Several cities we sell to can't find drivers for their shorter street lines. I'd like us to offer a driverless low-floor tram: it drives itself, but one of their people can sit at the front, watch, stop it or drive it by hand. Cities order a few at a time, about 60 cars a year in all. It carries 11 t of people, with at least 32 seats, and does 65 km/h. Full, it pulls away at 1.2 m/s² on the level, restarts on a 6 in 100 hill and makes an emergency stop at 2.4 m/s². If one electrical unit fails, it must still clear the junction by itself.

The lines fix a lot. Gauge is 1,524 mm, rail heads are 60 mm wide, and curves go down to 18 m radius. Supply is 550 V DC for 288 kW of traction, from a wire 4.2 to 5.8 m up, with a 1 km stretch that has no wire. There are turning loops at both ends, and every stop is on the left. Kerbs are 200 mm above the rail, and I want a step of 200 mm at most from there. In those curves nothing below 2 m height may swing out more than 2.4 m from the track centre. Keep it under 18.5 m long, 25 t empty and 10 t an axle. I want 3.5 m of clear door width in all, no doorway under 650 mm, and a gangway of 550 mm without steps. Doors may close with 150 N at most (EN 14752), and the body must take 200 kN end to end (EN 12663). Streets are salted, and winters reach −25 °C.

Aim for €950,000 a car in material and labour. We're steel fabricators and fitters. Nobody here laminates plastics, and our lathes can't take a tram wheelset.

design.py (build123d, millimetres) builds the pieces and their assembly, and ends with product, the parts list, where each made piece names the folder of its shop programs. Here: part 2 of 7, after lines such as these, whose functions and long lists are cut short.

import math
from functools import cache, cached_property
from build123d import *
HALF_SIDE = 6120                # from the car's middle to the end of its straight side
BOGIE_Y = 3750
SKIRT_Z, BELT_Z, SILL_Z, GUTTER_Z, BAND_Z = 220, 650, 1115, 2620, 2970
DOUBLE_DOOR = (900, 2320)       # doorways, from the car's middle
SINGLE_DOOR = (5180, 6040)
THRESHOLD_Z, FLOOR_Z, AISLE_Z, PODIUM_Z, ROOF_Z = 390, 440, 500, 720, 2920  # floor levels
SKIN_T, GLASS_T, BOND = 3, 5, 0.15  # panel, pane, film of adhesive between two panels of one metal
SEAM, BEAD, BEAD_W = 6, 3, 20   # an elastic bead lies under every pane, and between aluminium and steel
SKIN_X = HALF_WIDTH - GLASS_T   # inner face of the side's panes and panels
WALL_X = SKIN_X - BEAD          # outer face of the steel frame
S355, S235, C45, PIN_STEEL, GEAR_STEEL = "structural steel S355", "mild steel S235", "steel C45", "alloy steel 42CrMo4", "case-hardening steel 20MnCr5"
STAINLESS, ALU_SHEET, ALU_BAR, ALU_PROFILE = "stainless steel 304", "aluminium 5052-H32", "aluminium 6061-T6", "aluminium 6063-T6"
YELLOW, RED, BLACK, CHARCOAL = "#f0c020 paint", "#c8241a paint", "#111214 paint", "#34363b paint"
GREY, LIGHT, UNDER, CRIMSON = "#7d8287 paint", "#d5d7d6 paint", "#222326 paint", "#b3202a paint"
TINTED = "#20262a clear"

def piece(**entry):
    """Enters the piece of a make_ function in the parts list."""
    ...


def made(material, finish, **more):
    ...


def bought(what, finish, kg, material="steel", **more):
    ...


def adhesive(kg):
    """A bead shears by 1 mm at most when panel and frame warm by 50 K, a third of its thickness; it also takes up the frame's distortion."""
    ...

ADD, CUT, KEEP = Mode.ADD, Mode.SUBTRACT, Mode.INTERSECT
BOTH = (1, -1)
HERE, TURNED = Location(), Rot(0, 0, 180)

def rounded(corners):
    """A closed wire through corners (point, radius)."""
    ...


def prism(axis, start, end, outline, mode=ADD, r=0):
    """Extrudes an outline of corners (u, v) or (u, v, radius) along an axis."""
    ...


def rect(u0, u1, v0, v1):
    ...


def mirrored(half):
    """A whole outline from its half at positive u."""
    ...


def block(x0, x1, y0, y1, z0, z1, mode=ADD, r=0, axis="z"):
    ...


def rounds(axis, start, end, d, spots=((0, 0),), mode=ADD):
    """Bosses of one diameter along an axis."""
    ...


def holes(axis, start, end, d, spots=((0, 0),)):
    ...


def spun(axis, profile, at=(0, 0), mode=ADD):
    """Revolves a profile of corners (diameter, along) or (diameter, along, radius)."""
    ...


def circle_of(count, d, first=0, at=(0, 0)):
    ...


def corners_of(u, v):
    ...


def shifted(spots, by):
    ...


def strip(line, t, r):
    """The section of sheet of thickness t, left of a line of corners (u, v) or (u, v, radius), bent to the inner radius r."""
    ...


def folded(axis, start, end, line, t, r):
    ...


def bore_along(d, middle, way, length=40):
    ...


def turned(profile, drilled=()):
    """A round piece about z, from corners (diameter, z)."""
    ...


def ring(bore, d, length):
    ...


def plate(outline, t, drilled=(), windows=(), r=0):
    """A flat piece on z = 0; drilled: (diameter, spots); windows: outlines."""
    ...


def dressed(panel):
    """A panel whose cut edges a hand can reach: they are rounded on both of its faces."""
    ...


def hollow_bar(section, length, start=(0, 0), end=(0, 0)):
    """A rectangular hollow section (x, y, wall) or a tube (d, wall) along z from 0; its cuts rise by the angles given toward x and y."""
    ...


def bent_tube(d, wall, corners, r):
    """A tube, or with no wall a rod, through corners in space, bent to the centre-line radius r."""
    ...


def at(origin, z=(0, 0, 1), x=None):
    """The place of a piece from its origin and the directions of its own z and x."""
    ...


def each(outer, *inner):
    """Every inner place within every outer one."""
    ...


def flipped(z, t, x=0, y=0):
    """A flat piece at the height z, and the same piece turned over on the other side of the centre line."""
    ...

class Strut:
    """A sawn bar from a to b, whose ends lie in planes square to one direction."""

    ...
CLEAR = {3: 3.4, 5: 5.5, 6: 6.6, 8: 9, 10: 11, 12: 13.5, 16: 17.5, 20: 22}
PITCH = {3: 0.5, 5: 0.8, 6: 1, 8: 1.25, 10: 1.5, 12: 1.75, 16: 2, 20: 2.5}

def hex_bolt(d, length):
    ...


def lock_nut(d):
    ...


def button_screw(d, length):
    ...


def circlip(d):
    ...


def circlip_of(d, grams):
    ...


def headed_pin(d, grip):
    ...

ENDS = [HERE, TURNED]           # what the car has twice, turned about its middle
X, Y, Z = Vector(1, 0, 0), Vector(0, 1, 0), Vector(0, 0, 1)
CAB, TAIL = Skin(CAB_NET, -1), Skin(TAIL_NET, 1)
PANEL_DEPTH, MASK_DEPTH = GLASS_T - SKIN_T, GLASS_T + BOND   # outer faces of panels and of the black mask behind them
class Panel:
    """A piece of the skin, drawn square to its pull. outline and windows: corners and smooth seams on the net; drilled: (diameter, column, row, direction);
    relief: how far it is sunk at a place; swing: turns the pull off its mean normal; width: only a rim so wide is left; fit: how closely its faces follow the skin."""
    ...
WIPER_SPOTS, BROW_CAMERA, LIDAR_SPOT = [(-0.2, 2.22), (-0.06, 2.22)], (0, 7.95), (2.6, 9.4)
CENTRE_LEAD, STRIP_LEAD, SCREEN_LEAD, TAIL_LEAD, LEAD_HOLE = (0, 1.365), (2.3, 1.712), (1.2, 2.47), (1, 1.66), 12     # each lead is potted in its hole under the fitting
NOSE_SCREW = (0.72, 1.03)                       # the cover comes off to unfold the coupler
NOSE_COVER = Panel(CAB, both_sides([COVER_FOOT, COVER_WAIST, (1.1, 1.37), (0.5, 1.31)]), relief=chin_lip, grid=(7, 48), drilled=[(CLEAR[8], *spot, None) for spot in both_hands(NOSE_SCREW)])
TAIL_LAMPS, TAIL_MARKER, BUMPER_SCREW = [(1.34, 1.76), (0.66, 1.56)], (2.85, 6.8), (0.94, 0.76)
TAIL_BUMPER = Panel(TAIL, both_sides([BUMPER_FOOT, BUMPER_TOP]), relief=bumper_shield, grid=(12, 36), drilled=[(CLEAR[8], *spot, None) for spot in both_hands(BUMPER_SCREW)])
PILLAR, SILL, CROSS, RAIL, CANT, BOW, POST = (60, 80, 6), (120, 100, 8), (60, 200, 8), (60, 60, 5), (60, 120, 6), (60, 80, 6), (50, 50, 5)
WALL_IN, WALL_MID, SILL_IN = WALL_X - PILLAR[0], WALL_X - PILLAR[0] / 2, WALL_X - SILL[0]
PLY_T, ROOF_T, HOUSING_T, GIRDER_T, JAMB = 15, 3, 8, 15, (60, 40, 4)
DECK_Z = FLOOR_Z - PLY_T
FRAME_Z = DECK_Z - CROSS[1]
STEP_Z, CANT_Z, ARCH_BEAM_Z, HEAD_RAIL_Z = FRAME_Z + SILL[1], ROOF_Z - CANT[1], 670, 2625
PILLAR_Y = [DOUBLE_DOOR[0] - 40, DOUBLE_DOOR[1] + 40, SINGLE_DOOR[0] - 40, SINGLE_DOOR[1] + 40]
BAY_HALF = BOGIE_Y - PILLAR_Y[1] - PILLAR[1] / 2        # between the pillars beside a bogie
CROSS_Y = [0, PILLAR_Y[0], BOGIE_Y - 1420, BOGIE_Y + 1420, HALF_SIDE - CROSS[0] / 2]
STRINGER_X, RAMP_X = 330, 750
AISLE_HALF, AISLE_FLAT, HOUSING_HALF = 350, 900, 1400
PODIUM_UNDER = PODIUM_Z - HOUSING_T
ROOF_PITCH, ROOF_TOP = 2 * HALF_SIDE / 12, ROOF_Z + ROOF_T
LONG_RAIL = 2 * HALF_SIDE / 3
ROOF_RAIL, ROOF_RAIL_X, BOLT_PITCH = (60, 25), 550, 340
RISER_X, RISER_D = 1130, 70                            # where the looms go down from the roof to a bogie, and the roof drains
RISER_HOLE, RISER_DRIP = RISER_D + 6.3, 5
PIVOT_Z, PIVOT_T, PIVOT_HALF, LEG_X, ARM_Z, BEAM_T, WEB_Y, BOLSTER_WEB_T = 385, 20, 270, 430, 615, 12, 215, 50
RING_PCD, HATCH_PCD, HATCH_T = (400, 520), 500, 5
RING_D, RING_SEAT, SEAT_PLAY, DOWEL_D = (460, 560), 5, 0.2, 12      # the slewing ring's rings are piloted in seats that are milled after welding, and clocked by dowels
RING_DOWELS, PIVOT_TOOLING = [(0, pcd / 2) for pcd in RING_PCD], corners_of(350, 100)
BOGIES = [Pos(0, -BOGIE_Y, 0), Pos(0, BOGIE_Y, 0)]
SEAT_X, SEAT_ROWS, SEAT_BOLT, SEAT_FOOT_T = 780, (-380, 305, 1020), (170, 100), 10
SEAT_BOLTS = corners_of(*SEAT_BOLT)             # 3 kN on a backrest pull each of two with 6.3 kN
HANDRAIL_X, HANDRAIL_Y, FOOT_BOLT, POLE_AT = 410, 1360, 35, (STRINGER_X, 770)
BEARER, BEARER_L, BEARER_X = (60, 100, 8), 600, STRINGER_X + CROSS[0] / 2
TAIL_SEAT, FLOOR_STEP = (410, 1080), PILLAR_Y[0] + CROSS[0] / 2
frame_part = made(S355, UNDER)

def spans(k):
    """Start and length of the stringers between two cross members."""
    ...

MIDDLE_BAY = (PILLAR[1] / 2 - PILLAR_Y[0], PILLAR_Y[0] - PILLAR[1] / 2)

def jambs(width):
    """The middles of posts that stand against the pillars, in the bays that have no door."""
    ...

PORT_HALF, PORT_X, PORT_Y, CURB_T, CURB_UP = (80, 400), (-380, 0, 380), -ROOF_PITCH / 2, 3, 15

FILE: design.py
@made(S235, GREY)
def make_air_curb():
    """Two make a duct from the ceiling up through the roof, and keep the rain out of it."""
    x, y = PORT_HALF
    with BuildPart() as p:
        folded("z", CEILING_Z, ROOF_TOP + CURB_UP, [(0, -y), (x, -y), (x, y), (0, y)], CURB_T, 3)
    return p.part


@made(S355, GREY)
def make_roof_rail():
    with BuildPart() as p:
        prism("z", 0, LONG_RAIL, corners_of(ROOF_RAIL[0] / 2, ROOF_RAIL[1] / 2))
        holes("y", -ROOF_RAIL[1], ROOF_RAIL[1], 10, [(0, BOLT_PITCH * (k + 0.5)) for k in range(12)])
    return p.part


CABLE_TRAY_X, CABLE_TRAY_H = (630, 910), 70


@made(S235, GREY)
def make_cable_tray():
    with BuildPart() as p:
        folded("y", 2 - ROOF_PITCH, ROOF_PITCH - 2, [(CABLE_TRAY_X[0], CABLE_TRAY_H), (CABLE_TRAY_X[0], 0), (CABLE_TRAY_X[1], 0), (CABLE_TRAY_X[1], CABLE_TRAY_H)], 2, 3)
    return p.part


# ---------------------------------------------------------------- wheel housings and body bolsters
@made(S355, GREY)
def make_aisle_plate():
    with BuildPart() as p:
        end = HOUSING_HALF + HOUSING_T
        folded("x", -AISLE_HALF, AISLE_HALF, [(end, FLOOR_Z - AISLE_Z), (AISLE_FLAT, 0), (-AISLE_FLAT, 0), (-end, FLOOR_Z - AISLE_Z)], HOUSING_T, 20)
        holes("z", -10, 0, 460)
        holes("z", -10, 0, 8, circle_of(4, HATCH_PCD, 45))
    return p.part


@made(STAINLESS, "stainless steel")
def make_pivot_hatch():
    with BuildPart() as p:
        rounds("z", 0, HATCH_T, HATCH_PCD + 30)
        holes("z", 0, HATCH_T, CLEAR[8], circle_of(4, HATCH_PCD, 45))
    return p.part


CROSS_FACE = CROSS_Y[3] - BOGIE_Y - CROSS[0] / 2       # of the cross member that ends a bogie's bay


def aisle_under(y):
    slope = (AISLE_Z - FLOOR_Z) / (HOUSING_HALF + HOUSING_T - AISLE_FLAT)
    return AISLE_Z - slope * (y - AISLE_FLAT) - HOUSING_T * math.hypot(1, slope)


@made(S355, GREY)
def make_housing_wall():
    """It is the girder that takes the coupler's force over the bogie: at each end a knee comes down the whole face of the cross member, in line with the stringer.
    With the podium and the aisle plate as its flanges, 200 kN of buff load stress the knees to 130 MPa."""
    return plate(mirrored([(AISLE_FLAT, AISLE_Z - HOUSING_T), (1130, 468, 120), (CROSS_FACE - 30, FRAME_Z + 10, 20), (CROSS_FACE, FRAME_Z + 10), (CROSS_FACE, DECK_Z), (HOUSING_HALF, DECK_Z), (HOUSING_HALF, PODIUM_UNDER)]), GIRDER_T)


@made(S355, GREY)
def make_aisle_end_plate():
    """It joins the aisle plate to the cross member, and closes the gap between them."""
    return plate(rect(-AISLE_HALF, AISLE_HALF, FRAME_Z + 20, aisle_under(CROSS_FACE)), HOUSING_T)


@made(S355, GREY)
def make_housing_end():
    return plate(rect(0, WALL_IN - AISLE_HALF, 0, PODIUM_UNDER - DECK_Z), HOUSING_T)


@made(S355, GREY)
def make_podium_plate():
    end = HOUSING_HALF + HOUSING_T
    bolts = [spot for y in SEAT_ROWS for spot in shifted(SEAT_BOLTS, (SEAT_X, y))] + [(HANDRAIL_X + s * FOOT_BOLT, e * HANDRAIL_Y) for s in BOTH for e in BOTH]
    return plate(rect(AISLE_HALF, WALL_IN, -end, end), HOUSING_T, [(RISER_HOLE, [(RISER_X, 0)]), (8, bolts)])


@frame_part
def make_pivot_plate():
    with BuildPart() as p:
        add(plate(corners_of(LEG_X, PIVOT_HALF), PIVOT_T + RING_SEAT, [(CLEAR[16], circle_of(12, RING_PCD[0], 15)), (200, [(0, 0)]), (DOWEL_D + 0.2, RING_DOWELS[:1]), (CLEAR[8], PIVOT_TOOLING)]))
        holes("z", 0, RING_SEAT, RING_D[0] + SEAT_PLAY)
    return p.part


@frame_part
def make_bolster_web():
    low, wall = AISLE_Z - HOUSING_T, AISLE_HALF + GIRDER_T
    return plate(mirrored([(LEG_X - BEAM_T, PIVOT_Z + PIVOT_T), (LEG_X - BEAM_T, ARM_Z + BEAM_T, 24 + BEAM_T), (WALL_IN, ARM_Z + BEAM_T), (WALL_IN, PODIUM_UNDER), (wall, PODIUM_UNDER), (wall, low)]), BOLSTER_WEB_T)


@frame_part
def make_bolster_flange():
    with BuildPart() as p:
        folded("y", -PIVOT_HALF, PIVOT_HALF, [(LEG_X, PIVOT_Z + PIVOT_T), (LEG_X, ARM_Z), (WALL_IN, ARM_Z)], BEAM_T, 24)
        holes("z", ARM_Z, ARM_Z + BEAM_T, RISER_HOLE, [(RISER_X, 0)])
    return p.part


def door_ramp(width, bolt_y):
    """The foot bolt of each leaf drops into a slot in it."""
    foot, top = Vector(WALL_X - 37, 0, THRESHOLD_Z), Vector(RAMP_X, 0, FLOOR_Z)
    with BuildPart() as p:
        folded("y", -width / 2, width / 2, [(foot.X, STEP_Z), (foot.X, foot.Z), (top.X, top.Z), (top.X, top.Z - 80)], 4, 5)
        with BuildSketch(Plane(foot + (top - foot) * ((foot.X - FOOT_BOLT_X) / (foot.X - top.X)), x_dir=foot - top, z_dir=(foot - top).cross(Y))):
            with Locations([(0, y) for y in pair(bolt_y)]):
                RectangleRounded(DOOR_BOLT_D + 3, 38, 4)
        extrude(amount=6, both=True, mode=CUT)
    return p.part


DOUBLE_RAMP, SINGLE_RAMP = (DOUBLE_DOOR[0], sum(spans(1))), (spans(3)[0], SINGLE_DOOR[1])


@made(S235, GREY)
def make_wide_door_ramp():
    return door_ramp(DOUBLE_RAMP[1] - DOUBLE_RAMP[0], LEADING)


@made(S235, GREY)
def make_narrow_door_ramp():
    return door_ramp(SINGLE_RAMP[1] - SINGLE_RAMP[0], (SINGLE_RAMP[1] - SINGLE_RAMP[0]) / 2 - LEADING)


# ---------------------------------------------------------------- cages of cab and tail
END_FRAMES = [Pos(0, -HALF_SIDE, 0) * TURNED, Pos(0, HALF_SIDE, 0)]     # their y points away from the car
LONGERON, HEADSTOCK_T, PAN_Z, WAIST_Z, FORMER_T = 1450, 25, 232, 1000, 10
HEADSTOCK_HALF = STRINGER_X + CROSS[0] / 2
COUPLER_BOLTS = [(x, 100 + z) for x, z in corners_of(110, 55)]
BEHIND_MASK = MASK_DEPTH + SKIN_T + BOND
LOW_POSTS, BOND_POST, BOND_POST_L = [(500, 1870), (530, 2030)], (40, 60, 3), 1720
CAB_POST, TAIL_POST = Strut((575, 1880, WAIST_Z + FORMER_T), (790, 1370, ROOF_Z), Z), Strut((590, 2020, WAIST_Z + FORMER_T), (780, 1250, ROOF_Z), Z)
BRIDGE_Z, LIDAR_AT = 3360, CAB.point(*LIDAR_SPOT)
PEDESTAL_BOLTS = circle_of(3, 90, 90)
RADAR_AT, RADAR_BOLT, WIPER_BOLT, DISPLAY_BOLT, TAIL_DISPLAY_BOLT = [(66, 2090), (0, 2240)], 52, (75, 1945), (450, 1330), (190, 2100)


def skin_edge(skin, z, t, depth):
    """The plan of the skin's inside between the heights z and z + t, from the centre line to the doorway."""
    nearer = lambda u: min((skin.level(u, h, depth) for h in (z, z + t)), key=lambda p: p.dot(Vector(*tuple(skin.normal(u, 3))[:2])))
    return [(p.X * bool(k), abs(p.Y) - HALF_SIDE) for k in range(36) for p in [nearer(6.98 * k / 35)]]


def former(edge, back, t, drilled=()):
    """Half of a level plate that follows the skin; back: its other corners, or its inner edge."""
    with BuildPart() as p:
        with BuildSketch():
            with BuildLine():
                Spline(*edge)
                if len(back) > 6:
                    Polyline(edge[-1], (edge[-1][0], 0), (back[-1][0], 0), back[-1])
                    Spline(*back)
                    Line(back[0], edge[0])
                else:
                    Polyline(edge[-1], (edge[-1][0], 0), *back, edge[0])
            make_face()
        extrude(amount=t)
        for d, spots in drilled:
            holes("z", 0, t, d, spots)
    return p.part


def pan(skin):
    return former(skin_edge(skin, PAN_Z, FORMER_T, MASK_DEPTH + BEAD), [(HEADSTOCK_HALF, 0), (HEADSTOCK_HALF, LONGERON + HEADSTOCK_T), (0, LONGERON + HEADSTOCK_T)], FORMER_T)


def waist(skin, radar, drilled=()):
    edge = skin_edge(skin, WAIST_Z, FORMER_T, BEHIND_MASK + BEAD)
    return former(edge, [(0.86 * x, 0.88 * y) for x, y in edge[::5]], FORMER_T, [(6, [(radar[0] + x, radar[1]) for x in (-RADAR_BOLT, RADAR_BOLT)]), *drilled])


def edge_bead(skin, z, depth):
    return former(*[skin_edge(skin, z, FORMER_T, d) for d in (depth, depth + BEAD)], FORMER_T)


def bond_posts(skin):
    """Each stands on the waist plate, with one face along the mask."""
    n, foot = skin.normal(6.9, 3), skin.level(6.9, WAIST_Z + FORMER_T, BEHIND_MASK + BEAD + BOND_POST[0] / 2)
    return [at((s * foot.X, foot.Y, WAIST_Z + FORMER_T), Z, (s * n.X, n.Y, 0)) for s in BOTH]


def both_posts(frame, post):
    a, way = post.place.position, Plane(post.place).z_dir
    return [frame * post.place, frame * at((-a.X, a.Y, a.Z), (-way.X, way.Y, way.Z), Z.cross(Vector(-way.X, way.Y, way.Z)))]


@frame_part
def make_longeron():
    return hollow_bar(CROSS, LONGERON)


@frame_part
def make_buffer_beam():
    """It backs the headstock between the longerons."""
    return hollow_bar(CROSS, 2 * STRINGER_X - CROSS[0])


@frame_part
def make_headstock():
    return plate(rect(-HEADSTOCK_HALF, HEADSTOCK_HALF, 0, CROSS[1]), HEADSTOCK_T, [(20, COUPLER_BOLTS)])


@frame_part
def make_cab_pan():
    return pan(CAB)


@frame_part
def make_tail_pan():
    return pan(TAIL)


@frame_part
def make_cab_waist_plate():
    return waist(CAB, RADAR_AT[0], [(8, [WIPER_BOLT])])


@frame_part
def make_tail_waist_plate():
    return waist(TAIL, RADAR_AT[1], [(6, [TAIL_DISPLAY_BOLT])])


FLOOR_PLATE, GONG_BOLTS = (TAIL_SEAT[1] + BEARER[0] / 2, LONGERON - CROSS[0]), [(-125, 0), (125, 0)]
GONG_Y, GONG_Z, GONG_LEAD = sum(FLOOR_PLATE) / 2, 392, (0, 115)


@frame_part
def make_floor_plate():
    """It closes the cab's floor between the longerons, up to the buffer beam."""
    return plate(corners_of(BEARER_L / 2, GONG_Y - FLOOR_PLATE[0]), HOUSING_T, [(8, GONG_BOLTS), (LEAD_HOLE, [GONG_LEAD])])


@bought("electric tram gong 24 V 3 A", UNDER, 4.5)
def make_gong():
    with BuildPart() as p:
        block(-140, 140, -30, 30, 0, 8, r=12)
        block(-30, 30, -130, 0, 0, 36, r=8)
        spun("z", [(0, 8), (40, 8), (40, 92), (120, 92, 30), (194, 45), (200, 45), (126, 98, 34), (0, 98)])
        holes("z", 0, 8, CLEAR[8], GONG_BOLTS)
    return p.part


GONG = at((0, -HALF_SIDE - GONG_Y, GONG_Z), -Z, -X) * TURNED
CAB_LOOM, CAB_AIR, AIR_D, COLLAR_H = (950, 150), (250, 300), 150, 40


@made(S235, GREY)
def make_cab_roof():
    """A bead of sealant closes the gap between each end roof and its masks; it is not drawn"""
    return former(skin_edge(CAB, ROOF_Z, ROOF_T, BEHIND_MASK + 8), [(0, 0)], ROOF_T, [(AIR_D - 6, [CAB_LOOM, CAB_AIR]), (CLEAR[8], [DISPLAY_BOLT])])


@made(S235, GREY)
def make_loom_collar():
    """It keeps the rain on the roof out of the cab; a loom is potted in it, or an air duct goes over it."""
    return hollow_bar((AIR_D, 3), COLLAR_H)


# Two cleats on each end roof hold the tops of the corner masks.
CLEATS, CLEAT_SLOPE, CLEAT_H = [(CAB, (2.6, 6.65)), (TAIL, (3.55, 6.65))], 25, 45
CLEAT_FACE = Plane((0, 0, CLEAT_H), z_dir=X.rotate(Axis.Y, -CLEAT_SLOPE))


def cleat_seat(skin, spot):
    n = skin.normal(*spot)
    return at(skin.level(spot[0], ROOF_TOP + CLEAT_H, BEHIND_MASK + 2 * BEAD + 1) - Z * CLEAT_H, Z, (n.X, n.Y, 0))


@made(S235, GREY)
def make_mask_cleat():
    with BuildPart() as p:
        folded("y", -40, 40, [(-90, 0), *[((CLEAT_H - z) * math.tan(math.radians(CLEAT_SLOPE)), z) for z in (0, CLEAT_H + 38)]], 4, 5)
    return p.part


def cleat_bead(skin, spot):
    patch = Panel(skin, shifted(corners_of(0.11, 0.16), spot), BEHIND_MASK, 4 * BEAD, seam=0)
    full = patch.part().moved(patch.left)
    with BuildPart() as p:
        add(full)
        split(bisect_by=Plane(cleat_seat(skin, spot) * CLEAT_FACE.location))
    return p.part


@adhesive(1.9)
def make_end_frame_bead():
    """The beads along pans, waist plates, bond posts and cleats, for the masks and the lowest panels; they count as one piece."""
    beads, upright = [], plate(rect(BOND_POST[0] / 2, BOND_POST[0] / 2 + BEAD, -BEAD_W, BEAD_W), BOND_POST_L - BEAD_W)
    for frame, (skin, spot) in zip(END_FRAMES, CLEATS):
        for z, depth in ((PAN_Z, MASK_DEPTH), (WAIST_Z, BEHIND_MASK)):
            beads.append(edge_bead(skin, z, depth).moved(frame * flipped(z, FORMER_T)[skin.way < 0]))
        beads += [upright.moved(bond_posts(skin)[0] * Pos(0, 0, BEAD_W)), cleat_bead(skin, spot)]
    with BuildPart() as p:
        add(beads)
        mirror(about=Plane.YZ)
    return p.part


@made(S235, GREY)
def make_tail_roof():
    return former(skin_edge(TAIL, ROOF_Z, ROOF_T, BEHIND_MASK + 2), [(0, 0)], ROOF_T)


@frame_part
def make_low_post():
    return hollow_bar(POST, WAIST_Z - PAN_Z - FORMER_T)


@frame_part
def make_cab_post():
    return CAB_POST.part(POST)


@frame_part
def make_tail_post():
    return TAIL_POST.part(POST)


@frame_part
def make_bond_post():
    return hollow_bar(BOND_POST, BOND_POST_L)


@made(S235, GREY)
def make_sensor_bridge():
    with BuildPart() as p:
        high = BRIDGE_Z - ROOF_TOP
        folded("y", -80, 80, [(800, 0), (800, high), (-800, high), (-800, 0)], 5, 6)
        for s in BOTH:
            holes("z", high - 5, high, CLEAR[8], [(s * LIDAR_AT.X + x, y) for x, y in PEDESTAL_BOLTS])
            holes("z", high - 5, high, 40, [(s * LIDAR_AT.X, 0)])
    return p.part


@made(S235, UNDER)
def make_lifeguard():
    with BuildPart() as p:
        folded("x", -850, 850, [(-60, -130), (0, -70), (0, 0), (90, 0)][::-1], 4, 5)
    return p.part


SAND_PIPE = dict(d=30, wall=3, corners=[(0, -150, 0), (0, 30, 0), (0, 95, -140)], r=75)
SAND_PIPES = [Pos(s * (RAMP_X - CROSS[0] / 2), -CROSS_Y[3] - 10, FRAME_Z - SAND_PIPE["d"] / 2) * Rot(0, -s * 26, 0) for s in BOTH]      # they point at the rails


@made(S235, UNDER)
def make_sand_pipe():
    return bent_tube(**SAND_PIPE)


def cover_seat(panel, spot):
    """Under a cover's screw: the place, with x level and outward, and the slope of the cover there."""
    n = panel.normal(*spot)
    return at(panel.point(*spot) - n * (SKIN_T + 0.45), Z, (n.X, n.Y, 0)), math.asin(n.Z)


def cover_bracket(panel, spot, hanging=False):
    """It stands on the pan, or hangs from the waist plate."""
    place, slope = cover_seat(panel, spot)
    lip = [(-t * math.sin(slope), t * math.cos(slope)) for t in ((-16, 45) if hanging else (-45, 16))]
    line = [*lip, (-95, 200), (-95, WAIST_Z - place.position.Z)] if hanging else [(-95, PAN_Z + FORMER_T - place.position.Z), (-95, -200), *lip]
    with BuildPart() as p:
        folded("y", -20, 20, line, 8, 10)
        bore_along(8, (0, 0, 0), (math.cos(slope), 0, math.sin(slope)))
    return p.part


@frame_part
def make_nose_cover_bracket():
    return cover_bracket(NOSE_COVER, NOSE_SCREW, hanging=True)


@frame_part
def make_tail_bumper_bracket():
    return cover_bracket(TAIL_BUMPER, BUMPER_SCREW)


COUPLER_Z = FRAME_Z + 100


@bought("folding Albert coupler for trams, stowed", UNDER, 65)
def make_coupler():
    with BuildPart() as p:
        block(-150, 150, 0, 25, -80, 80, r=15, axis="y")
        holes("y", 0, 25, CLEAR[20], corners_of(110, 55))
        prism("z", -65, 65, [(-70, 25), (70, 25), (70, 200, 60), (-70, 200, 60)])
        rounds("z", -78, 90, 60, [(0, 135)])
        prism("z", -35, 35, [(-40, 190), (40, 190), (40, 290), (250, 290), (250, 370), (-40, 370, 50)])
        prism("z", -60, 60, [(230, 250), (330, 250), (400, 300), (400, 330), (320, 340), (320, 400), (230, 400)], r=8)
        holes("z", -60, 60, 36, [(280, 295)])
    return p.part


@piece(bought="ISO4017 M20x45")
def make_coupler_bolt():
    return hex_bolt(20, 45)


COUPLERS = each(END_FRAMES, (0, LONGERON + HEADSTOCK_T, COUPLER_Z))

# ================================================================ the straight side: panels, panes, band and fairings
GLASS_Z = (SILL_Z + 3, GUTTER_Z - 4)
BOGIE_BAY = SINGLE_DOOR[0] - DOUBLE_DOOR[1]
DOUBLE_W, SINGLE_W, MIDDLE_W = DOUBLE_DOOR[1] - DOUBLE_DOOR[0], SINGLE_DOOR[1] - SINGLE_DOOR[0], 2 * DOUBLE_DOOR[0]
DOUBLE_Y, SINGLE_Y = sum(DOUBLE_DOOR) / 2, sum(SINGLE_DOOR) / 2
PANEL_X = SKIN_X + SKIN_T
ARCH = [(1080, SKIRT_Z - 100), (900, BELT_Z - 30)]      # foot and shoulder of the swelling over a bogie
ARCH_R, ARCH_RISE, ARCH_WIDTH = 280, 34, 220
MARKER_Y, MARKER_Z = 750, 965
SIDE_MARKERS = sorted([0, *[s * BOGIE_Y + e * MARKER_Y for s in BOTH for e in BOTH]])
VENT = (210, 2110, 580, 300)                            # the vent in a pane: from its middle, sill, width, height; it is bonded shut
FAIRING_LENGTH, FAIRING_SCREW_Z = 2 * ROOF_PITCH, 3200
FAIRING_LINE = [(PANEL_X, BAND_Z + 5), (PANEL_X, 3016, 60), (968, 3455, 150), (820, 3455)]
FAIRING_SLOPE = (Vector(*FAIRING_LINE[2][:2]) - Vector(*FAIRING_LINE[1][:2])).normalized()
FAIRING_NORMAL = Vector(FAIRING_SLOPE.Y, 0, -FAIRING_SLOPE.X)
FAIRING_SCREW = Vector(PANEL_X + (FAIRING_SCREW_Z - FAIRING_LINE[1][1]) * FAIRING_SLOPE.X / FAIRING_SLOPE.Y, 0, FAIRING_SCREW_Z)


def on_side(ys, sides=BOTH, x=SKIN_X, z=0):
    """Places on the side walls for what is drawn in (along, height), with its z pointing outward."""
    return [at((s * x, y, z), (s, 0, 0), (0, s, 0)) for s in sides for y in ys]


def pair(y):
    return [-y, y]


def marker_holes(ys, d=LEAD_HOLE):
    return [(d, [(y, MARKER_Z) for y in ys])]


def side_sheet(width, z0, z1, t=SKIN_T, **more):
    return plate(rect(2 - width / 2, width / 2 - 2, z0 + 2, z1 - 2), t, **more)


def beads_of_wall(blind):
    """The beads on every bar of one side wall; they are drawn as one, as wide as the bars"""
    level = lambda span, z, high=RAIL[1]: (*span, z - high / 2, z + high / 2)
    upright = lambda y, wide, z0, z1: (y - wide / 2, y + wide / 2, z0, z1)
    bay = (BOGIE_Y - BAY_HALF, BOGIE_Y + BAY_HALF)
    bars = [(0, HALF_SIDE, CANT_Z, ROOF_Z), (0, bay[0], FRAME_Z, STEP_Z), (bay[1], HALF_SIDE, FRAME_Z, STEP_Z), level((0, HALF_SIDE), HEAD_RAIL_Z), level(bay, ARCH_BEAM_Z, CANT[1]), level(bay, SILL_Z),
            *[level((0, MIDDLE_BAY[1]), z) for z in (BELT_Z, SILL_Z)], upright(BOGIE_Y, RAIL[0], ARCH_BEAM_Z, CANT_Z), *[upright(y, PILLAR[1], FRAME_Z, CANT_Z) for y in PILLAR_Y]]
    if blind:
        bars += [level(door, SILL_Z) for door in (DOUBLE_DOOR, SINGLE_DOOR)] + [upright(y, JAMB[1], STEP_Z, HEAD_RAIL_Z) for y in jambs(JAMB[1])[::2]]
    with BuildPart() as p:
        with BuildSketch():
            for y0, y1, z0, z1 in bars:
                with Locations([(y, (z0 + z1) / 2) for y in pair((y0 + y1) / 2)]):
                    Rectangle(y1 - y0, z1 - z0)
        extrude(amount=BEAD)
    return p.part


@adhesive(45)
def make_wall_bead():
    walls = [beads_of_wall(side < 0).moved(*on_side([0], [side], WALL_X)) for side in BOTH]
    with BuildPart() as p:
        add(walls)
    return p.part


@made(ALU_SHEET, YELLOW)
def make_bogie_bay_panel():
    return side_sheet(BOGIE_BAY, BELT_Z, SILL_Z, drilled=marker_holes(pair(MARKER_Y)))


@made(ALU_SHEET, YELLOW)
def make_bogie_skirt():
    (y0, z0), (y1, z1) = ARCH
    foot = y0 + (y1 - y0) * (SKIRT_Z + 2 - z0) / (z1 - z0)
    return dressed(plate(mirrored([(y1, z1, ARCH_R), (foot, SKIRT_Z + 2), (BOGIE_BAY / 2 - 2, SKIRT_Z + 2), (BOGIE_BAY / 2 - 2, BELT_Z - 2)]), SKIN_T))


def arch_shell(spare=0):
    """The swelling's section, swept round the arch."""
    corners = [(-ARCH[0][0], ARCH[0][1]), (-ARCH[1][0], ARCH[1][1]), ARCH[1], ARCH[0]]
    way = (Vector(*corners[1]) - Vector(*corners[0])).normalized()
    section = strip([(-24 - spare, 0), (4, 0, 25), (90, ARCH_RISE, 70), (ARCH_WIDTH + spare, ARCH_RISE)], SKIN_T, 25)
    with BuildPart() as p:
        with BuildLine() as path:
            FilletPolyline(*corners, radius=ARCH_R)
        sweep(Face(rounded([(Vector(*corners[0]) + way.cross(Z) * s + Z * h, r) for s, h, r in section])), path.wire())
        block(-1500, 1500, SKIRT_Z + 2 - spare, 1000, -50, 100, KEEP)
    return p.part


@made(ALU_SHEET, YELLOW)
def make_wheel_arch():
    return dressed(arch_shell())


@made(ALU_SHEET, YELLOW)
def make_middle_panel():
    return side_sheet(MIDDLE_W, BELT_Z, SILL_Z, drilled=marker_holes([0]))


@made(ALU_SHEET, YELLOW)
def make_middle_skirt():
    return dressed(side_sheet(MIDDLE_W, SKIRT_Z, BELT_Z))


@made(ALU_SHEET, YELLOW)
def make_wide_blind_panel():
    return dressed(side_sheet(DOUBLE_W, SKIRT_Z, SILL_Z))


@made(ALU_SHEET, YELLOW)
def make_narrow_blind_panel():
    return dressed(side_sheet(SINGLE_W, SKIRT_Z, SILL_Z))


@made(ALU_SHEET, YELLOW)
def make_wide_valance():
    return dressed(side_sheet(DOUBLE_W, SKIRT_Z, STEP_Z + 2))


@made(ALU_SHEET, YELLOW)
def make_narrow_valance():
    return dressed(side_sheet(SINGLE_W, SKIRT_Z, STEP_Z + 2))


@made(ALU_SHEET, BLACK)
def make_pillar_cover():
    return side_sheet(PILLAR[1], SILL_Z, GUTTER_Z)


@made(ALU_SHEET, YELLOW)
def make_low_pillar_cover():
    return dressed(side_sheet(PILLAR[1], SKIRT_Z, SILL_Z))


@made(ALU_SHEET, CHARCOAL)
def make_band_panel():
    return side_sheet(FAIRING_LENGTH, GUTTER_Z + 22, BAND_Z + 2)


BAND_CAMERA = (HALF_SIDE - 130, 2810)


@made(ALU_SHEET, CHARCOAL)
def make_end_band_panel():
    return side_sheet(FAIRING_LENGTH, GUTTER_Z + 22, BAND_Z + 2, drilled=[(LEAD_HOLE, [(BAND_CAMERA[0] - 2.5 * FAIRING_LENGTH, BAND_CAMERA[1] - 25)])])


@made(ALU_PROFILE, CHARCOAL)
def make_gutter():
    with BuildPart() as p:
        prism("z", 1, LONG_RAIL - 1, [(0, 0), (24, 0, 6), (24, 20), (21, 20), (21, 3, 3), (3, 3), (3, 22), (0, 22)])
    return p.part


def tinted_pane(width, kg, what):
    return bought(f"toughened tinted {what}, {width - 4:.0f} x {GLASS_Z[1] - GLASS_Z[0] - 4} x {GLASS_T}", TINTED, kg, "glass")


def vent_outline(grow=0):
    y, z, w, h = VENT
    return rect(-y - w / 2 - grow, -y + w / 2 + grow, z - grow, z + h + grow)


@tinted_pane(DOUBLE_W, 26.5, "side pane")
def make_side_pane():
    return side_sheet(DOUBLE_W, *GLASS_Z, GLASS_T)


@tinted_pane(DOUBLE_W, 24.5, "side pane with a cut-out")
def make_vented_pane():
    return side_sheet(DOUBLE_W, *GLASS_Z, GLASS_T, windows=[vent_outline()])


@tinted_pane(MIDDLE_W, 33.5, "middle pane")
def make_middle_pane():
    return side_sheet(MIDDLE_W, *GLASS_Z, GLASS_T)


@tinted_pane(SINGLE_W, 16, "narrow pane")
def make_narrow_pane():
    return side_sheet(SINGLE_W, *GLASS_Z, GLASS_T)


@made(ALU_SHEET, BLACK)
def make_vent_frame():
    return plate(vent_outline(20), SKIN_T, windows=[vent_outline(-25)], r=20)


@bought("toughened tinted vent pane", TINTED, 2.1, "glass")
def make_vent_pane():
    return plate(vent_outline(-3), GLASS_T, r=10)


@made(ALU_SHEET, YELLOW)
def make_roof_fairing():
    with BuildPart() as p:
        folded("y", 2 - FAIRING_LENGTH / 2, FAIRING_LENGTH / 2 - 2, FAIRING_LINE, SKIN_T, 60)
        for y in pair(ROOF_PITCH / 2):
            bore_along(CLEAR[8], FAIRING_SCREW + Y * y, FAIRING_NORMAL)
    return p.part


@made(S235, GREY)
def make_fairing_bracket():
    seat = FAIRING_SCREW - FAIRING_NORMAL * SKIN_T
    on_slope = lambda x: (x, seat.Z + (x - seat.X) * FAIRING_SLOPE.Y / FAIRING_SLOPE.X)
    with BuildPart() as p:
        folded("y", -40, 40, [(1120, ROOF_TOP), (1200, ROOF_TOP), on_slope(1200), on_slope(1030)], 8, 12)
        bore_along(8, seat, FAIRING_NORMAL)
    return p.part


@piece(bought="ISO7380 M8x12", finish="blackened steel")
def make_fairing_screw():
    return button_screw(8, 12)


KEY_FLAP = (-5040, 960)


@bought("flap over the crew's door key, for bonding", "black plastic", 0.03, "PA6")
def make_key_flap():
    return plate(corners_of(22, 28), 12, r=8)


RADIO_AERIAL = (850, -4950, FAIRING_LINE[-1][1])


@bought("low tram radio aerial, 1700 long", "#2a2c30 plastic", 2.5, "ASA")
def make_radio_aerial():
    with BuildPart() as p:
        prism("x", -30, 30, mirrored([(850, 0), (810, 40, 20)]))
    return p.part


FAIRINGS = each(ENDS, [(0, FAIRING_LENGTH * (k - 2.5), 0) for k in range(6)])
FAIRING_BRACKETS = each(FAIRINGS, [(0, y, 0) for y in pair(ROOF_PITCH / 2)])
VENTED_Y = [s * BOGIE_Y + BOGIE_BAY / 4 for s in BOTH]
VENTED = each(ENDS, on_side(VENTED_Y, [1]))


# ================================================================ the bogies
# One half of a bogie has its axle at +y, its drive on +x and its disc on -x; the other half is the same, turned.
AXLE_Y, WHEEL_D, FLANGE_D, WHEEL_BACK, WHEEL_W = 900, 620, 660, 737, 90        # 1524 gauge, tram profile
AXLE_Z, WHEEL_BORE = FLANGE_D / 2, 108
AXLE = (AXLE_Y, AXLE_Z)
SWIVEL, SECONDARY, PRIMARY = 14.5, 30, 1.5                                     # degrees, mm, degrees of the radius arm
GAUGE, RAIL_HEAD = 1524, 60
BEAM_X, BEAM_HALF, ARM_T = 660, 60, 80                                         # side beam and radius arm
BEAM_IN, BEAM_OUT = BEAM_X - BEAM_HALF, BEAM_X + BEAM_HALF
BEAM_TOP = [(0, 287), (270, 287), (470, 420), (780, 420)]
BEAM_LOW, BEAM_FLANGE_T, SOLE_HALF = 125, 15, 560
ARM_PIVOT, ARM_STOP, RUBBER_AT = (330, 190), (530, 190), (680, 250)
PIN_D, BUSH_D, AXLE_BEARING = 50, 80, (110, 170, 80)
STOP_HOLE = round(PIN_D + 2 * (ARM_STOP[0] - ARM_PIVOT[0]) * math.sin(math.radians(PRIMARY)), 1)
COVER_BOLTS = circle_of(4, 196, 45)
AXLE_BOX_D, AXLE_BOX_FLAT, AXLE_BOX_SLOPE, COVER_HALF = 234, 100, 8, 92        # the flat top passes under the housing wall at full swivel and bump
TRANSOM, TRANSOM_Y = (100, 150, 8), 221                                        # the bolster slides between the transoms, pad on pad, with 1 of play each way
COIL_SEAT_Z, COIL_Y, COIL_D, COIL_WIRE, SPIGOT_BORE = BEAM_TOP[0][1] + BEAM_FLANGE_T + BEAM_T, 125, 200, 32, 50
BOLSTER_HALF, BOLSTER_LOW, BOLSTER_TOP, RISER, WING_Z, WING_T = 150, 175, 325, (505, 545), 560, 30
WING_IN = round(LEG_X * math.cos(math.radians(SWIVEL)) + PIVOT_HALF * math.sin(math.radians(SWIVEL)), 1)   # meets the body bolster at full swivel
MAGNET_X = (GAUGE + RAIL_HEAD) / 2                                             # over the middle of the rail head
MAGNET_GAP, MAGNET_DROP, MAGNET_LIFT = 10, 20, 25                              # over the rail at tare; its travel down and up from there
MAGNET_ROD_Y, ROD_HOLE, SHELF_Z, DAMPER_X, CAP_Z = 150, 30, 160, 800, 262
CASE_X = (840, 870, 950, 980)                                                  # inner plate, ring and lid of the gear case
MODULE, GEAR_TEETH, PINION_TEETH, BEVEL_RATIO = 4, 60, 21, 2.43                # 6.94 to 1 in all
GEAR_CENTRES, PINION_DROP = MODULE * (GEAR_TEETH + PINION_TEETH) / 2, 40
PINION = (AXLE_Y - math.sqrt(GEAR_CENTRES ** 2 - PINION_DROP ** 2), AXLE_Z - PINION_DROP)
MESH_ANGLE = math.degrees(math.asin(PINION_DROP / GEAR_CENTRES))
HUB_D, GEAR_BORE, PINION_BORE, GEAR_BEARING, PINION_BEARING, SEAL_D = 120, 90, 40, (120, 165, 22), (40, 90, 23), 140
round_axle = lambda r, *angles: [(AXLE_Y + r * math.cos(math.radians(a)), AXLE_Z + r * math.sin(math.radians(a))) for a in angles]
LID_BOLTS, LID_DOWELS = round_axle(142, -95, -55, -18, 18, 55, 95), round_axle(143, -75, 75)
OIL_PLUGS, PLUG_THREAD = round_axle(112, -105, -40, 105), (16, 1.5)            # drain, level, filler
REDUCER_FLANGE = [(y, s * z) for y, z in ((-30, 78), (0, 88)) for s in BOTH]
REDUCER_BOLTS = [(PINION[0] + y, PINION[1] + z) for y, z in REDUCER_FLANGE]

BRUSH_BOLTS = round_axle(100, -75, 0, 75)
MOTOR_X, MOTOR_FACE, MOTOR_D, MOTOR_L = 1050, 560, 320, 500
MOTOR_BOLTS = [(470 + y, PINION[1] + z) for y, z in corners_of(45, 38)]
DISC_X, CALLIPER_Y, BRACKET_T, BRACKET_Z = 910, 500, 60, (AXLE_Z - 60, AXLE_Z + 60)
CALLIPER_BOLTS = [(x - 915, AXLE_Z + z) for x, z in corners_of(40, 38)]
HALVES = each(BOGIES, ENDS)
bogie_part = made(S355, UNDER)


def sideways(x, spot=(0, 0), way=1):
    """The place of a piece drawn in (y, z) or round its z, with that z across the car."""
    return at((x, *spot), (way, 0, 0), (0, way, 0))


def both_beams(offset, spot=(0, 0)):
    return [sideways(s * BEAM_X + offset, spot) for s in BOTH]


def outward(x, spot):
    return [sideways(s * x, spot, s) for s in BOTH]


def bearing_ring(size, outer, shoulder=None):
    """One ring of a bearing; the rollers are drawn as a rib on the inner one."""
    d, big, width = size
    mid, rib, gap = shoulder or (d + big) / 2, (big - d) / 4, 0.1 * outer
    race = [(mid + gap, width), (mid + gap, 0.75 * width + gap / 2), (mid + rib + gap, 0.75 * width + gap / 2), (mid + rib + gap, 0.25 * width - gap / 2), (mid + gap, 0.25 * width - gap / 2), (mid + gap, 0)]
    return turned([(big if outer else d, 0), (big if outer else d, width), *race])


def belt_outline(circles):
    """The outline that wraps circles (y, z, radius), given anticlockwise."""
    with BuildSketch(mode=Mode.PRIVATE) as s:
        ends = []
        for (y0, z0, r0), (y1, z1, r1) in zip(circles, circles[1:] + circles[:1]):
            a = math.atan2(z1 - z0, y1 - y0) - math.acos((r0 - r1) / math.hypot(y1 - y0, z1 - z0))
            ends += [(y0 + r0 * math.cos(a), z0 + r0 * math.sin(a)), (y1 + r1 * math.cos(a), z1 + r1 * math.sin(a))]
        Polygon(*ends, align=None)
        for y, z, r in circles:
            with Locations((y, z)):
                Circle(r)
    return s.sketch


# ---------------------------------------------------------------- frame
def beam_line():
    return [(-y, z) for y, z in BEAM_TOP[:0:-1]] + BEAM_TOP[1:]


@bogie_part
def make_side_beam_web():
    _, low, high, end = BEAM_TOP
    half = [(*low, 24 + BEAM_FLANGE_T), (*high, 24), end, (end[0], 330), (690, 250, 60), (590, BEAM_LOW, 60)]
    return plate(mirrored(half), BEAM_T, [(PIN_D, [(s * y, z) for y, z in (ARM_PIVOT, ARM_STOP) for s in BOTH])])


@bogie_part
def make_side_beam_flange():
    with BuildPart() as p:
        folded("x", -BEAM_HALF - 10, BEAM_HALF + 10, beam_line(), BEAM_FLANGE_T, 24)
        holes("z", 400, 450, CLEAR[16], [(0, y) for y in pair(RUBBER_AT[0])])
    return p.part


@bogie_part
def make_side_beam_sole():
    """It closes the beam to a box as far as the primary springs; the radius arms slide in from its ends."""
    return plate(corners_of(BEAM_HALF + 3, SOLE_HALF), BEAM_T, r=10)


@bogie_part
def make_transom():
    return hollow_bar(TRANSOM, 2 * BEAM_IN)


@bogie_part
def make_coil_seat():
    return plate(corners_of(105, 235), BEAM_T, r=60)


@bogie_part
def make_coil_spigot():
    return ring(SPIGOT_BORE, COIL_D - 2 * COIL_WIRE - 2, BEAM_T)


@bogie_part
def make_magnet_shelf():
    x = MAGNET_X - BEAM_OUT
    return plate([(0, -220), (118, -190, 20), (118, 190, 20), (0, 220)], BEAM_T, [(ROD_HOLE, [(x, y) for y in pair(MAGNET_ROD_Y)]), (12, [(DAMPER_X - BEAM_OUT, 0)])])


@bogie_part
def make_calliper_bracket():
    low, high = BRACKET_Z
    return plate([(-BEAM_OUT, low), (-BEAM_OUT, high), (-990, high, 20), (-990, low, 20)], BRACKET_T, [(CLEAR[16], CALLIPER_BOLTS)])


@bogie_part
def make_beam_diaphragm():
    """It takes the calliper bracket's moment across to the inner web."""
    return plate(rect(BEAM_T - BEAM_OUT, -BEAM_IN - BEAM_T, *BRACKET_Z), 20)


BUMP_POST = (80, 40, 5)


@bogie_part
def make_bump_post():
    """The last stop, behind the rubber springs: it meets the bolster before the dampers bottom or the coils go solid."""
    return hollow_bar(BUMP_POST, WING_Z - SECONDARY - COIL_SEAT_Z)


# ---------------------------------------------------------------- wheelset and radius arms
@bought("forged and ground tram axle, EA1N, 1524 gauge", "blackened steel", 174)
def make_axle():
    inner, wheel, gear = BEAM_X - ARM_T / 2, WHEEL_BORE + 0.16, GEAR_BORE + 0.09       # the wheels are 1.5 per mille tight
    half = [(130, inner), (110.03, inner), (110.03, inner + ARM_T), (wheel, inner + ARM_T), (wheel, CASE_X[0] + 2), (gear, CASE_X[0] + 2), (gear, CASE_X[3] - 4), (GEAR_BORE - 4, CASE_X[3] - 2), (0, CASE_X[3] - 2)]
    return turned([*half, *[(d, -x) for d, x in half[::-1]]])


WHEEL = "resilient tram wheel 620 x 90, with three current shunts"


@bought(WHEEL, UNDER, 72)
def make_wheel_centre():
    """The radii of its web are left off"""
    hub = BEAM_X + ARM_T / 2 - WHEEL_BACK
    with BuildPart() as p:
        spun("z", [(WHEEL_BORE, hub), (128, hub), (128, -14), (170, -14), (180, 25), (400, 30), (420, 4), (505, 4), (505, 14), (470, 14), (470, 76), (505, 76), (505, 84), (420, 84), (400, 58), (180, 62), (170, 95), (WHEEL_BORE, 95)])
        rounds("z", 84, 92, 22, circle_of(12, 450))
    return p.part


@bought(WHEEL, "black rubber", 5, "rubber")
def make_wheel_cushion():
    return turned(rect(470, 530, 14, 76))


@bought(WHEEL, "steel", 66)
def make_tyre():
    return turned([(515, 0), (FLANGE_D - 14, 0), (FLANGE_D, 6), (FLANGE_D, 16), (WHEEL_D + 2, 27, 10), (WHEEL_D - 3, WHEEL_W - 4), (WHEEL_D - 11, WHEEL_W), (515, WHEEL_W), (515, 76), (530, 76), (530, 14), (515, 14)])


@bought("paired taper roller axle bearing 110 x 170 x 80, sealed", "steel", 3.4)
def make_axle_bearing_cone():
    return bearing_ring(AXLE_BEARING, False)


@bought("paired taper roller axle bearing 110 x 170 x 80, sealed", "steel", 2.9)
def make_axle_bearing_cup():
    return bearing_ring(AXLE_BEARING, True)


@bogie_part
def make_radius_arm():
    y, z = ARM_PIVOT
    with BuildPart() as p:
        prism("z", 0, ARM_T, [(y - 55, z + 60, 50), (y - 55, z - 55, 50), (780, z - 55, 150), (AXLE_Y + 40, AXLE_Z - 100), (AXLE_Y, AXLE_Z), (800, RUBBER_AT[1] + 50), (790, RUBBER_AT[1], 12)])
        rounds("z", 0, ARM_T, AXLE_BOX_D, [AXLE])
        with Locations(Pos(*AXLE) * Rot(0, 0, -AXLE_BOX_SLOPE) * Pos(0, AXLE_BOX_FLAT)):
            Box(AXLE_BOX_D, AXLE_BOX_D, ARM_T, align=(Align.CENTER, Align.MIN, Align.MIN), mode=CUT)
        holes("z", 0, ARM_T, AXLE_BEARING[1], [AXLE])
        holes("z", 0, ARM_T, BUSH_D, [ARM_PIVOT])
        holes("z", 0, ARM_T, STOP_HOLE, [ARM_STOP])
        holes("z", 0, ARM_T, CLEAR[10], [(AXLE_Y + u, AXLE_Z + v) for u, v in COVER_BOLTS])
    return p.part


@bogie_part
def make_axle_box_cover():
    with BuildPart() as p:
        prism("z", 0, 8, corners_of(COVER_HALF, COVER_HALF), r=45)
        holes("z", 0, 8, 144)
        holes("z", 0, 8, CLEAR[10], COVER_BOLTS)
    return p.part


@piece(bought="ISO4017 M10x110")
def make_axle_box_bolt():
    return hex_bolt(10, 110)


@piece(bought="ISO7040 M10")
def make_axle_box_nut():
    return lock_nut(10)


ARM_PLAY = 0.75                 # each way between the webs: it takes up the scatter of the axle's shoulders and of the welded frame
BUSH_FLANGE = BEAM_HALF - BEAM_T - ARM_T / 2 - ARM_PLAY
NOSE_BUSH_L = 40


@bought(f"flanged rubber-metal bush {PIN_D} x {BUSH_D} x 35 with a PTFE-lined sleeve, gives 2 degrees of tilt", "black rubber", 0.6, "steel and NR")
def make_arm_bush():
    return turned([(PIN_D + 1, BUSH_FLANGE), (96, BUSH_FLANGE), (96, 0), (BUSH_D + 0.08, 0), (BUSH_D + 0.08, -34), (BUSH_D - 2, -35), (PIN_D + 1, -35), (PIN_D - 0.05, -34.5), (PIN_D - 0.05, BUSH_FLANGE - 0.5)])


@bought(f"rubber-metal bush {PIN_D} x {BUSH_D} x {NOSE_BUSH_L} with a PTFE-lined sleeve, 20 kN", "black rubber", 0.55, "steel and NR")
def make_nose_bush():
    """It cushions the drive's weight and torque, 10 kN, on its pin."""
    return turned([(PIN_D + 1, 0), (BUSH_D - 2, 0), (BUSH_D + 0.08, 1), (BUSH_D + 0.08, NOSE_BUSH_L), (PIN_D + 1, NOSE_BUSH_L), (PIN_D - 0.05, NOSE_BUSH_L - 0.5), (PIN_D - 0.05, 0.5)])


ARM_GRIP, NOSE_GRIP = 2 * BEAM_HALF + 1, CASE_X[0] + NOSE_BUSH_L - BEAM_IN + 1


@made("alloy steel 42CrMo4", "blackened steel")
def make_arm_pin():
    return headed_pin(PIN_D, ARM_GRIP)


@made("alloy steel 42CrMo4", "blackened steel")
def make_drive_pin():
    """One carries the drive's nose; the other stands free in the case plate, and catches the drive if that one fails."""
    return headed_pin(PIN_D, NOSE_GRIP)


@circlip_of(PIN_D, 10)
def make_arm_circlip():
    return circlip(PIN_D)


RUBBER_L = BEAM_TOP[3][1] - RUBBER_AT[1]


@bought("layered rubber primary spring 180 x 90 x 170, 8 kN/mm, 120 kN", "black rubber", 7, "rubber", threads=[{"male": True, "d": 16, "pitch": 2, "from": [0, 0, RUBBER_L], "to": [0, 0, RUBBER_L + 35]}])
def make_primary_spring():
    with BuildPart() as p:
        block(-40, 40, -84, 84, 0, RUBBER_L, r=20)
        for k in range(6):
            block(-44, 44, -90, 90, k * (RUBBER_L - 5) / 5, k * (RUBBER_L - 5) / 5 + 5, r=22)
        rounds("z", RUBBER_L, RUBBER_L + 35, 16)
    return p.part


@piece(bought="ISO7040 M16")
def make_primary_nut():
    return lock_nut(16)


# ---------------------------------------------------------------- the drive: motor, coupling, bevel reducer and a spur stage on the axle
CASE_CIRCLES = [(*AXLE, 158), (*PINION, 105)]
GEAR_FACE = (CASE_X[1] + 5 - CASE_X[0], CASE_X[2] - 5 - CASE_X[0])
PINION_RELIEF, REDUCER_PILOT, RING_THREAD, CATCH_HOLE = 76, 70, 25, 66
GEAR_SEAT, PINION_SEAT = GEAR_BEARING[1] + 0.04, PINION_BEARING[1] + 0.04      # the outer rings are set in retaining compound
TOOLING_HOLES = [(430, 190), (640, 190), (640, 390)]
PLATE_T, RING_T = CASE_X[1] - CASE_X[0], CASE_X[2] - CASE_X[1]


@bogie_part
def make_gear_case_plate():
    with BuildPart() as p:
        extrude(belt_outline([CASE_CIRCLES[0], (425, 325, 40), (*ARM_PIVOT, 60)]), PLATE_T)
        holes("z", 0, PLATE_T, SEAL_D, [AXLE])
        holes("z", PLATE_T - GEAR_BEARING[2], PLATE_T, GEAR_SEAT, [AXLE])
        holes("z", PLATE_T - PINION_BEARING[2], PLATE_T, PINION_SEAT, [PINION])
        holes("z", PLATE_T - PINION_BEARING[2] - 2, PLATE_T, PINION_RELIEF, [PINION])
        holes("z", 0, PLATE_T, BUSH_D, [ARM_PIVOT])
        holes("z", 0, PLATE_T, CATCH_HOLE, [ARM_STOP])
        holes("z", 0, PLATE_T, CLEAR[12], MOTOR_BOLTS)
        holes("z", 0, PLATE_T, CLEAR[8], TOOLING_HOLES)
    return p.part


@bogie_part
def make_gear_case_ring():
    with BuildPart() as p:
        extrude(belt_outline(CASE_CIRCLES), RING_T)
        extrude(belt_outline([(*AXLE, 129), (*PINION, 52)]), RING_T, mode=CUT)
        holes("z", 0, RING_T, 10 - PITCH[10], LID_BOLTS + REDUCER_BOLTS)
        holes("z", RING_T - RING_THREAD, RING_T, 10, LID_BOLTS + REDUCER_BOLTS)
        holes("z", 0, RING_T, DOWEL_D, LID_DOWELS)
    return p.part


@bogie_part
def make_gear_case_lid():
    """It and the reducer's flange are bedded in flange sealant, which is not drawn"""
    with BuildPart() as p:
        extrude(belt_outline(CASE_CIRCLES), PLATE_T)
        holes("z", 0, PLATE_T, SEAL_D, [AXLE])
        holes("z", 0, GEAR_BEARING[2], GEAR_SEAT, [AXLE])
        holes("z", 0, PLATE_T, REDUCER_PILOT, [PINION])
        holes("z", 0, PLATE_T, CLEAR[10], LID_BOLTS + REDUCER_BOLTS)
        holes("z", 0, PLATE_T, 10, BRUSH_BOLTS)
        holes("z", 0, PLATE_T, DOWEL_D, LID_DOWELS)
        holes("z", 0, PLATE_T, PLUG_THREAD[0], OIL_PLUGS)
    return p.part


DOWEL_L = 50


def dowel():
    return turned([(0, 0), (DOWEL_D - 2.4, 0), (DOWEL_D, 1.2), (DOWEL_D, DOWEL_L - 1.2), (DOWEL_D - 2.4, DOWEL_L), (0, DOWEL_L)])


@piece(bought=f"ISO2338 {DOWEL_D}x{DOWEL_L}")
def make_lid_dowel():
    return dowel()


OIL_THREAD = [{"male": True, "d": PLUG_THREAD[0], "pitch": PLUG_THREAD[1], "from": [0, 0, 0], "to": [0, 0, -12]}]


@bought("screw plug DIN908 M16x1.5 with a captive sealing ring, hexagon socket 8", "zinc steel", 0.025, threads=OIL_THREAD)
def make_oil_plug():
    with BuildPart() as p:
        spun("z", [(0, -12), (16, -12), (16, 0), (21, 0), (21, 3), (0, 3)])
        prism("z", -4.5, 3, circle_of(6, 9.24), CUT)
    return p.part


@bought("breather plug M16x1.5 with a captive sealing ring, hexagon 22", "brass", 0.03, "brass", threads=OIL_THREAD)
def make_breather():
    with BuildPart() as p:
        spun("z", [(6, -12), (16, -12), (16, 11), (20, 11), (20, 17), (0, 17), (0, 12), (6, 12)])
        prism("z", 0, 8, circle_of(6, 25.4))
        holes("z", 0, 8, 6)
        holes("x", -10, 10, 2, [(0, 9.5)])
    return p.part


BACKLASH = 0.2


def gear_outline(teeth):
    """Involute teeth of 20 degrees, with a tooth on x."""
    pitch, alpha = MODULE * teeth / 2, math.radians(20)
    base, tip, root = pitch * math.cos(alpha), pitch + MODULE, pitch - 1.25 * MODULE
    half = lambda r: (math.pi * MODULE / 2 - BACKLASH) / (2 * pitch) + math.tan(alpha) - alpha - (lambda a: math.tan(a) - a)(math.acos(min(base / r, 1)))
    polar = lambda r, a: Vector(r * math.cos(a), r * math.sin(a))
    low, edges = max(base, root), []
    hob_tip = (math.pi * MODULE / 2 + BACKLASH) / 2 - 1.25 * MODULE * math.tan(alpha) - MODULE / 20      # less its rounding
    foot = lambda r: math.pi / teeth - hob_tip / pitch - math.acos(root / r) + math.sqrt(r * r - root * root) / pitch     # the path of the hob's corner
    heel = foot(root) if low > root else half(low)
    radii = [low + (tip - low) * (k / 5) ** 1.5 for k in range(6)]
    for k in range(teeth):
        a, step = 2 * math.pi * k / teeth, 2 * math.pi / teeth
        edges += [Edge.make_spline([polar(r, a + s * half(r)) for r in radii]) for s in BOTH]
        edges += [Edge.make_spline([*[polar(r, a + s * foot(r)) for r in (root, root + 0.1, root + 0.4, root + 1)], polar(low, a + s * half(low))]) for s in BOTH if low > root]
        edges += [Edge.make_three_point_arc(polar(tip, a - half(tip)), polar(tip, a), polar(tip, a + half(tip))),
                  Edge.make_three_point_arc(polar(root, a + heel), polar(root, a + step / 2), polar(root, a + step - heel))]
    return Face(Wire(edges))


GEAR_HUB = (2, CASE_X[3] - CASE_X[0] - 2)
GEAR_BLANK = [(GEAR_BORE + 2, GEAR_HUB[0]), (HUB_D - 2, GEAR_HUB[0]), (HUB_D, GEAR_HUB[0] + 1), (HUB_D, PLATE_T), (130, PLATE_T), (130, GEAR_FACE[0] - 2), (134, GEAR_FACE[0]), (MODULE * (GEAR_TEETH + 2), GEAR_FACE[0]),
              (MODULE * (GEAR_TEETH + 2), GEAR_FACE[1]), (134, GEAR_FACE[1]), (130, GEAR_FACE[1] + 2), (130, PLATE_T + RING_T), (HUB_D, PLATE_T + RING_T), (HUB_D, GEAR_HUB[1] - 1), (HUB_D - 2, GEAR_HUB[1]), (GEAR_BORE, GEAR_HUB[1]), (GEAR_BORE, GEAR_HUB[0] + 1)]
PINION_BLANK = [(PINION_BORE, PLATE_T), (54, PLATE_T), (54, PLATE_T + 1), (58, GEAR_FACE[0] - 2), (MODULE * (PINION_TEETH + 2), GEAR_FACE[0] - 2), (MODULE * (PINION_TEETH + 2), GEAR_FACE[1] + 2), (PINION_BORE + 2, GEAR_FACE[1] + 2), (PINION_BORE, GEAR_FACE[1] + 1)]


def spur_gear(blank, teeth):
    outline, face = gear_outline(teeth), [z for d, z in blank if d == MODULE * (teeth + 2)]
    with BuildPart() as p:
        spun("z", [(min(d, MODULE * (teeth - 3)), z) for d, z in blank])
        extrude(Pos(0, 0, min(face)) * Face(outline.outer_wire(), [Wire.make_circle(MODULE * (teeth - 4) / 2)]), max(face) - min(face), dir=Z)
    return p.part


@made(GEAR_STEEL, "steel")
def make_axle_gear():
    return spur_gear(GEAR_BLANK, GEAR_TEETH)
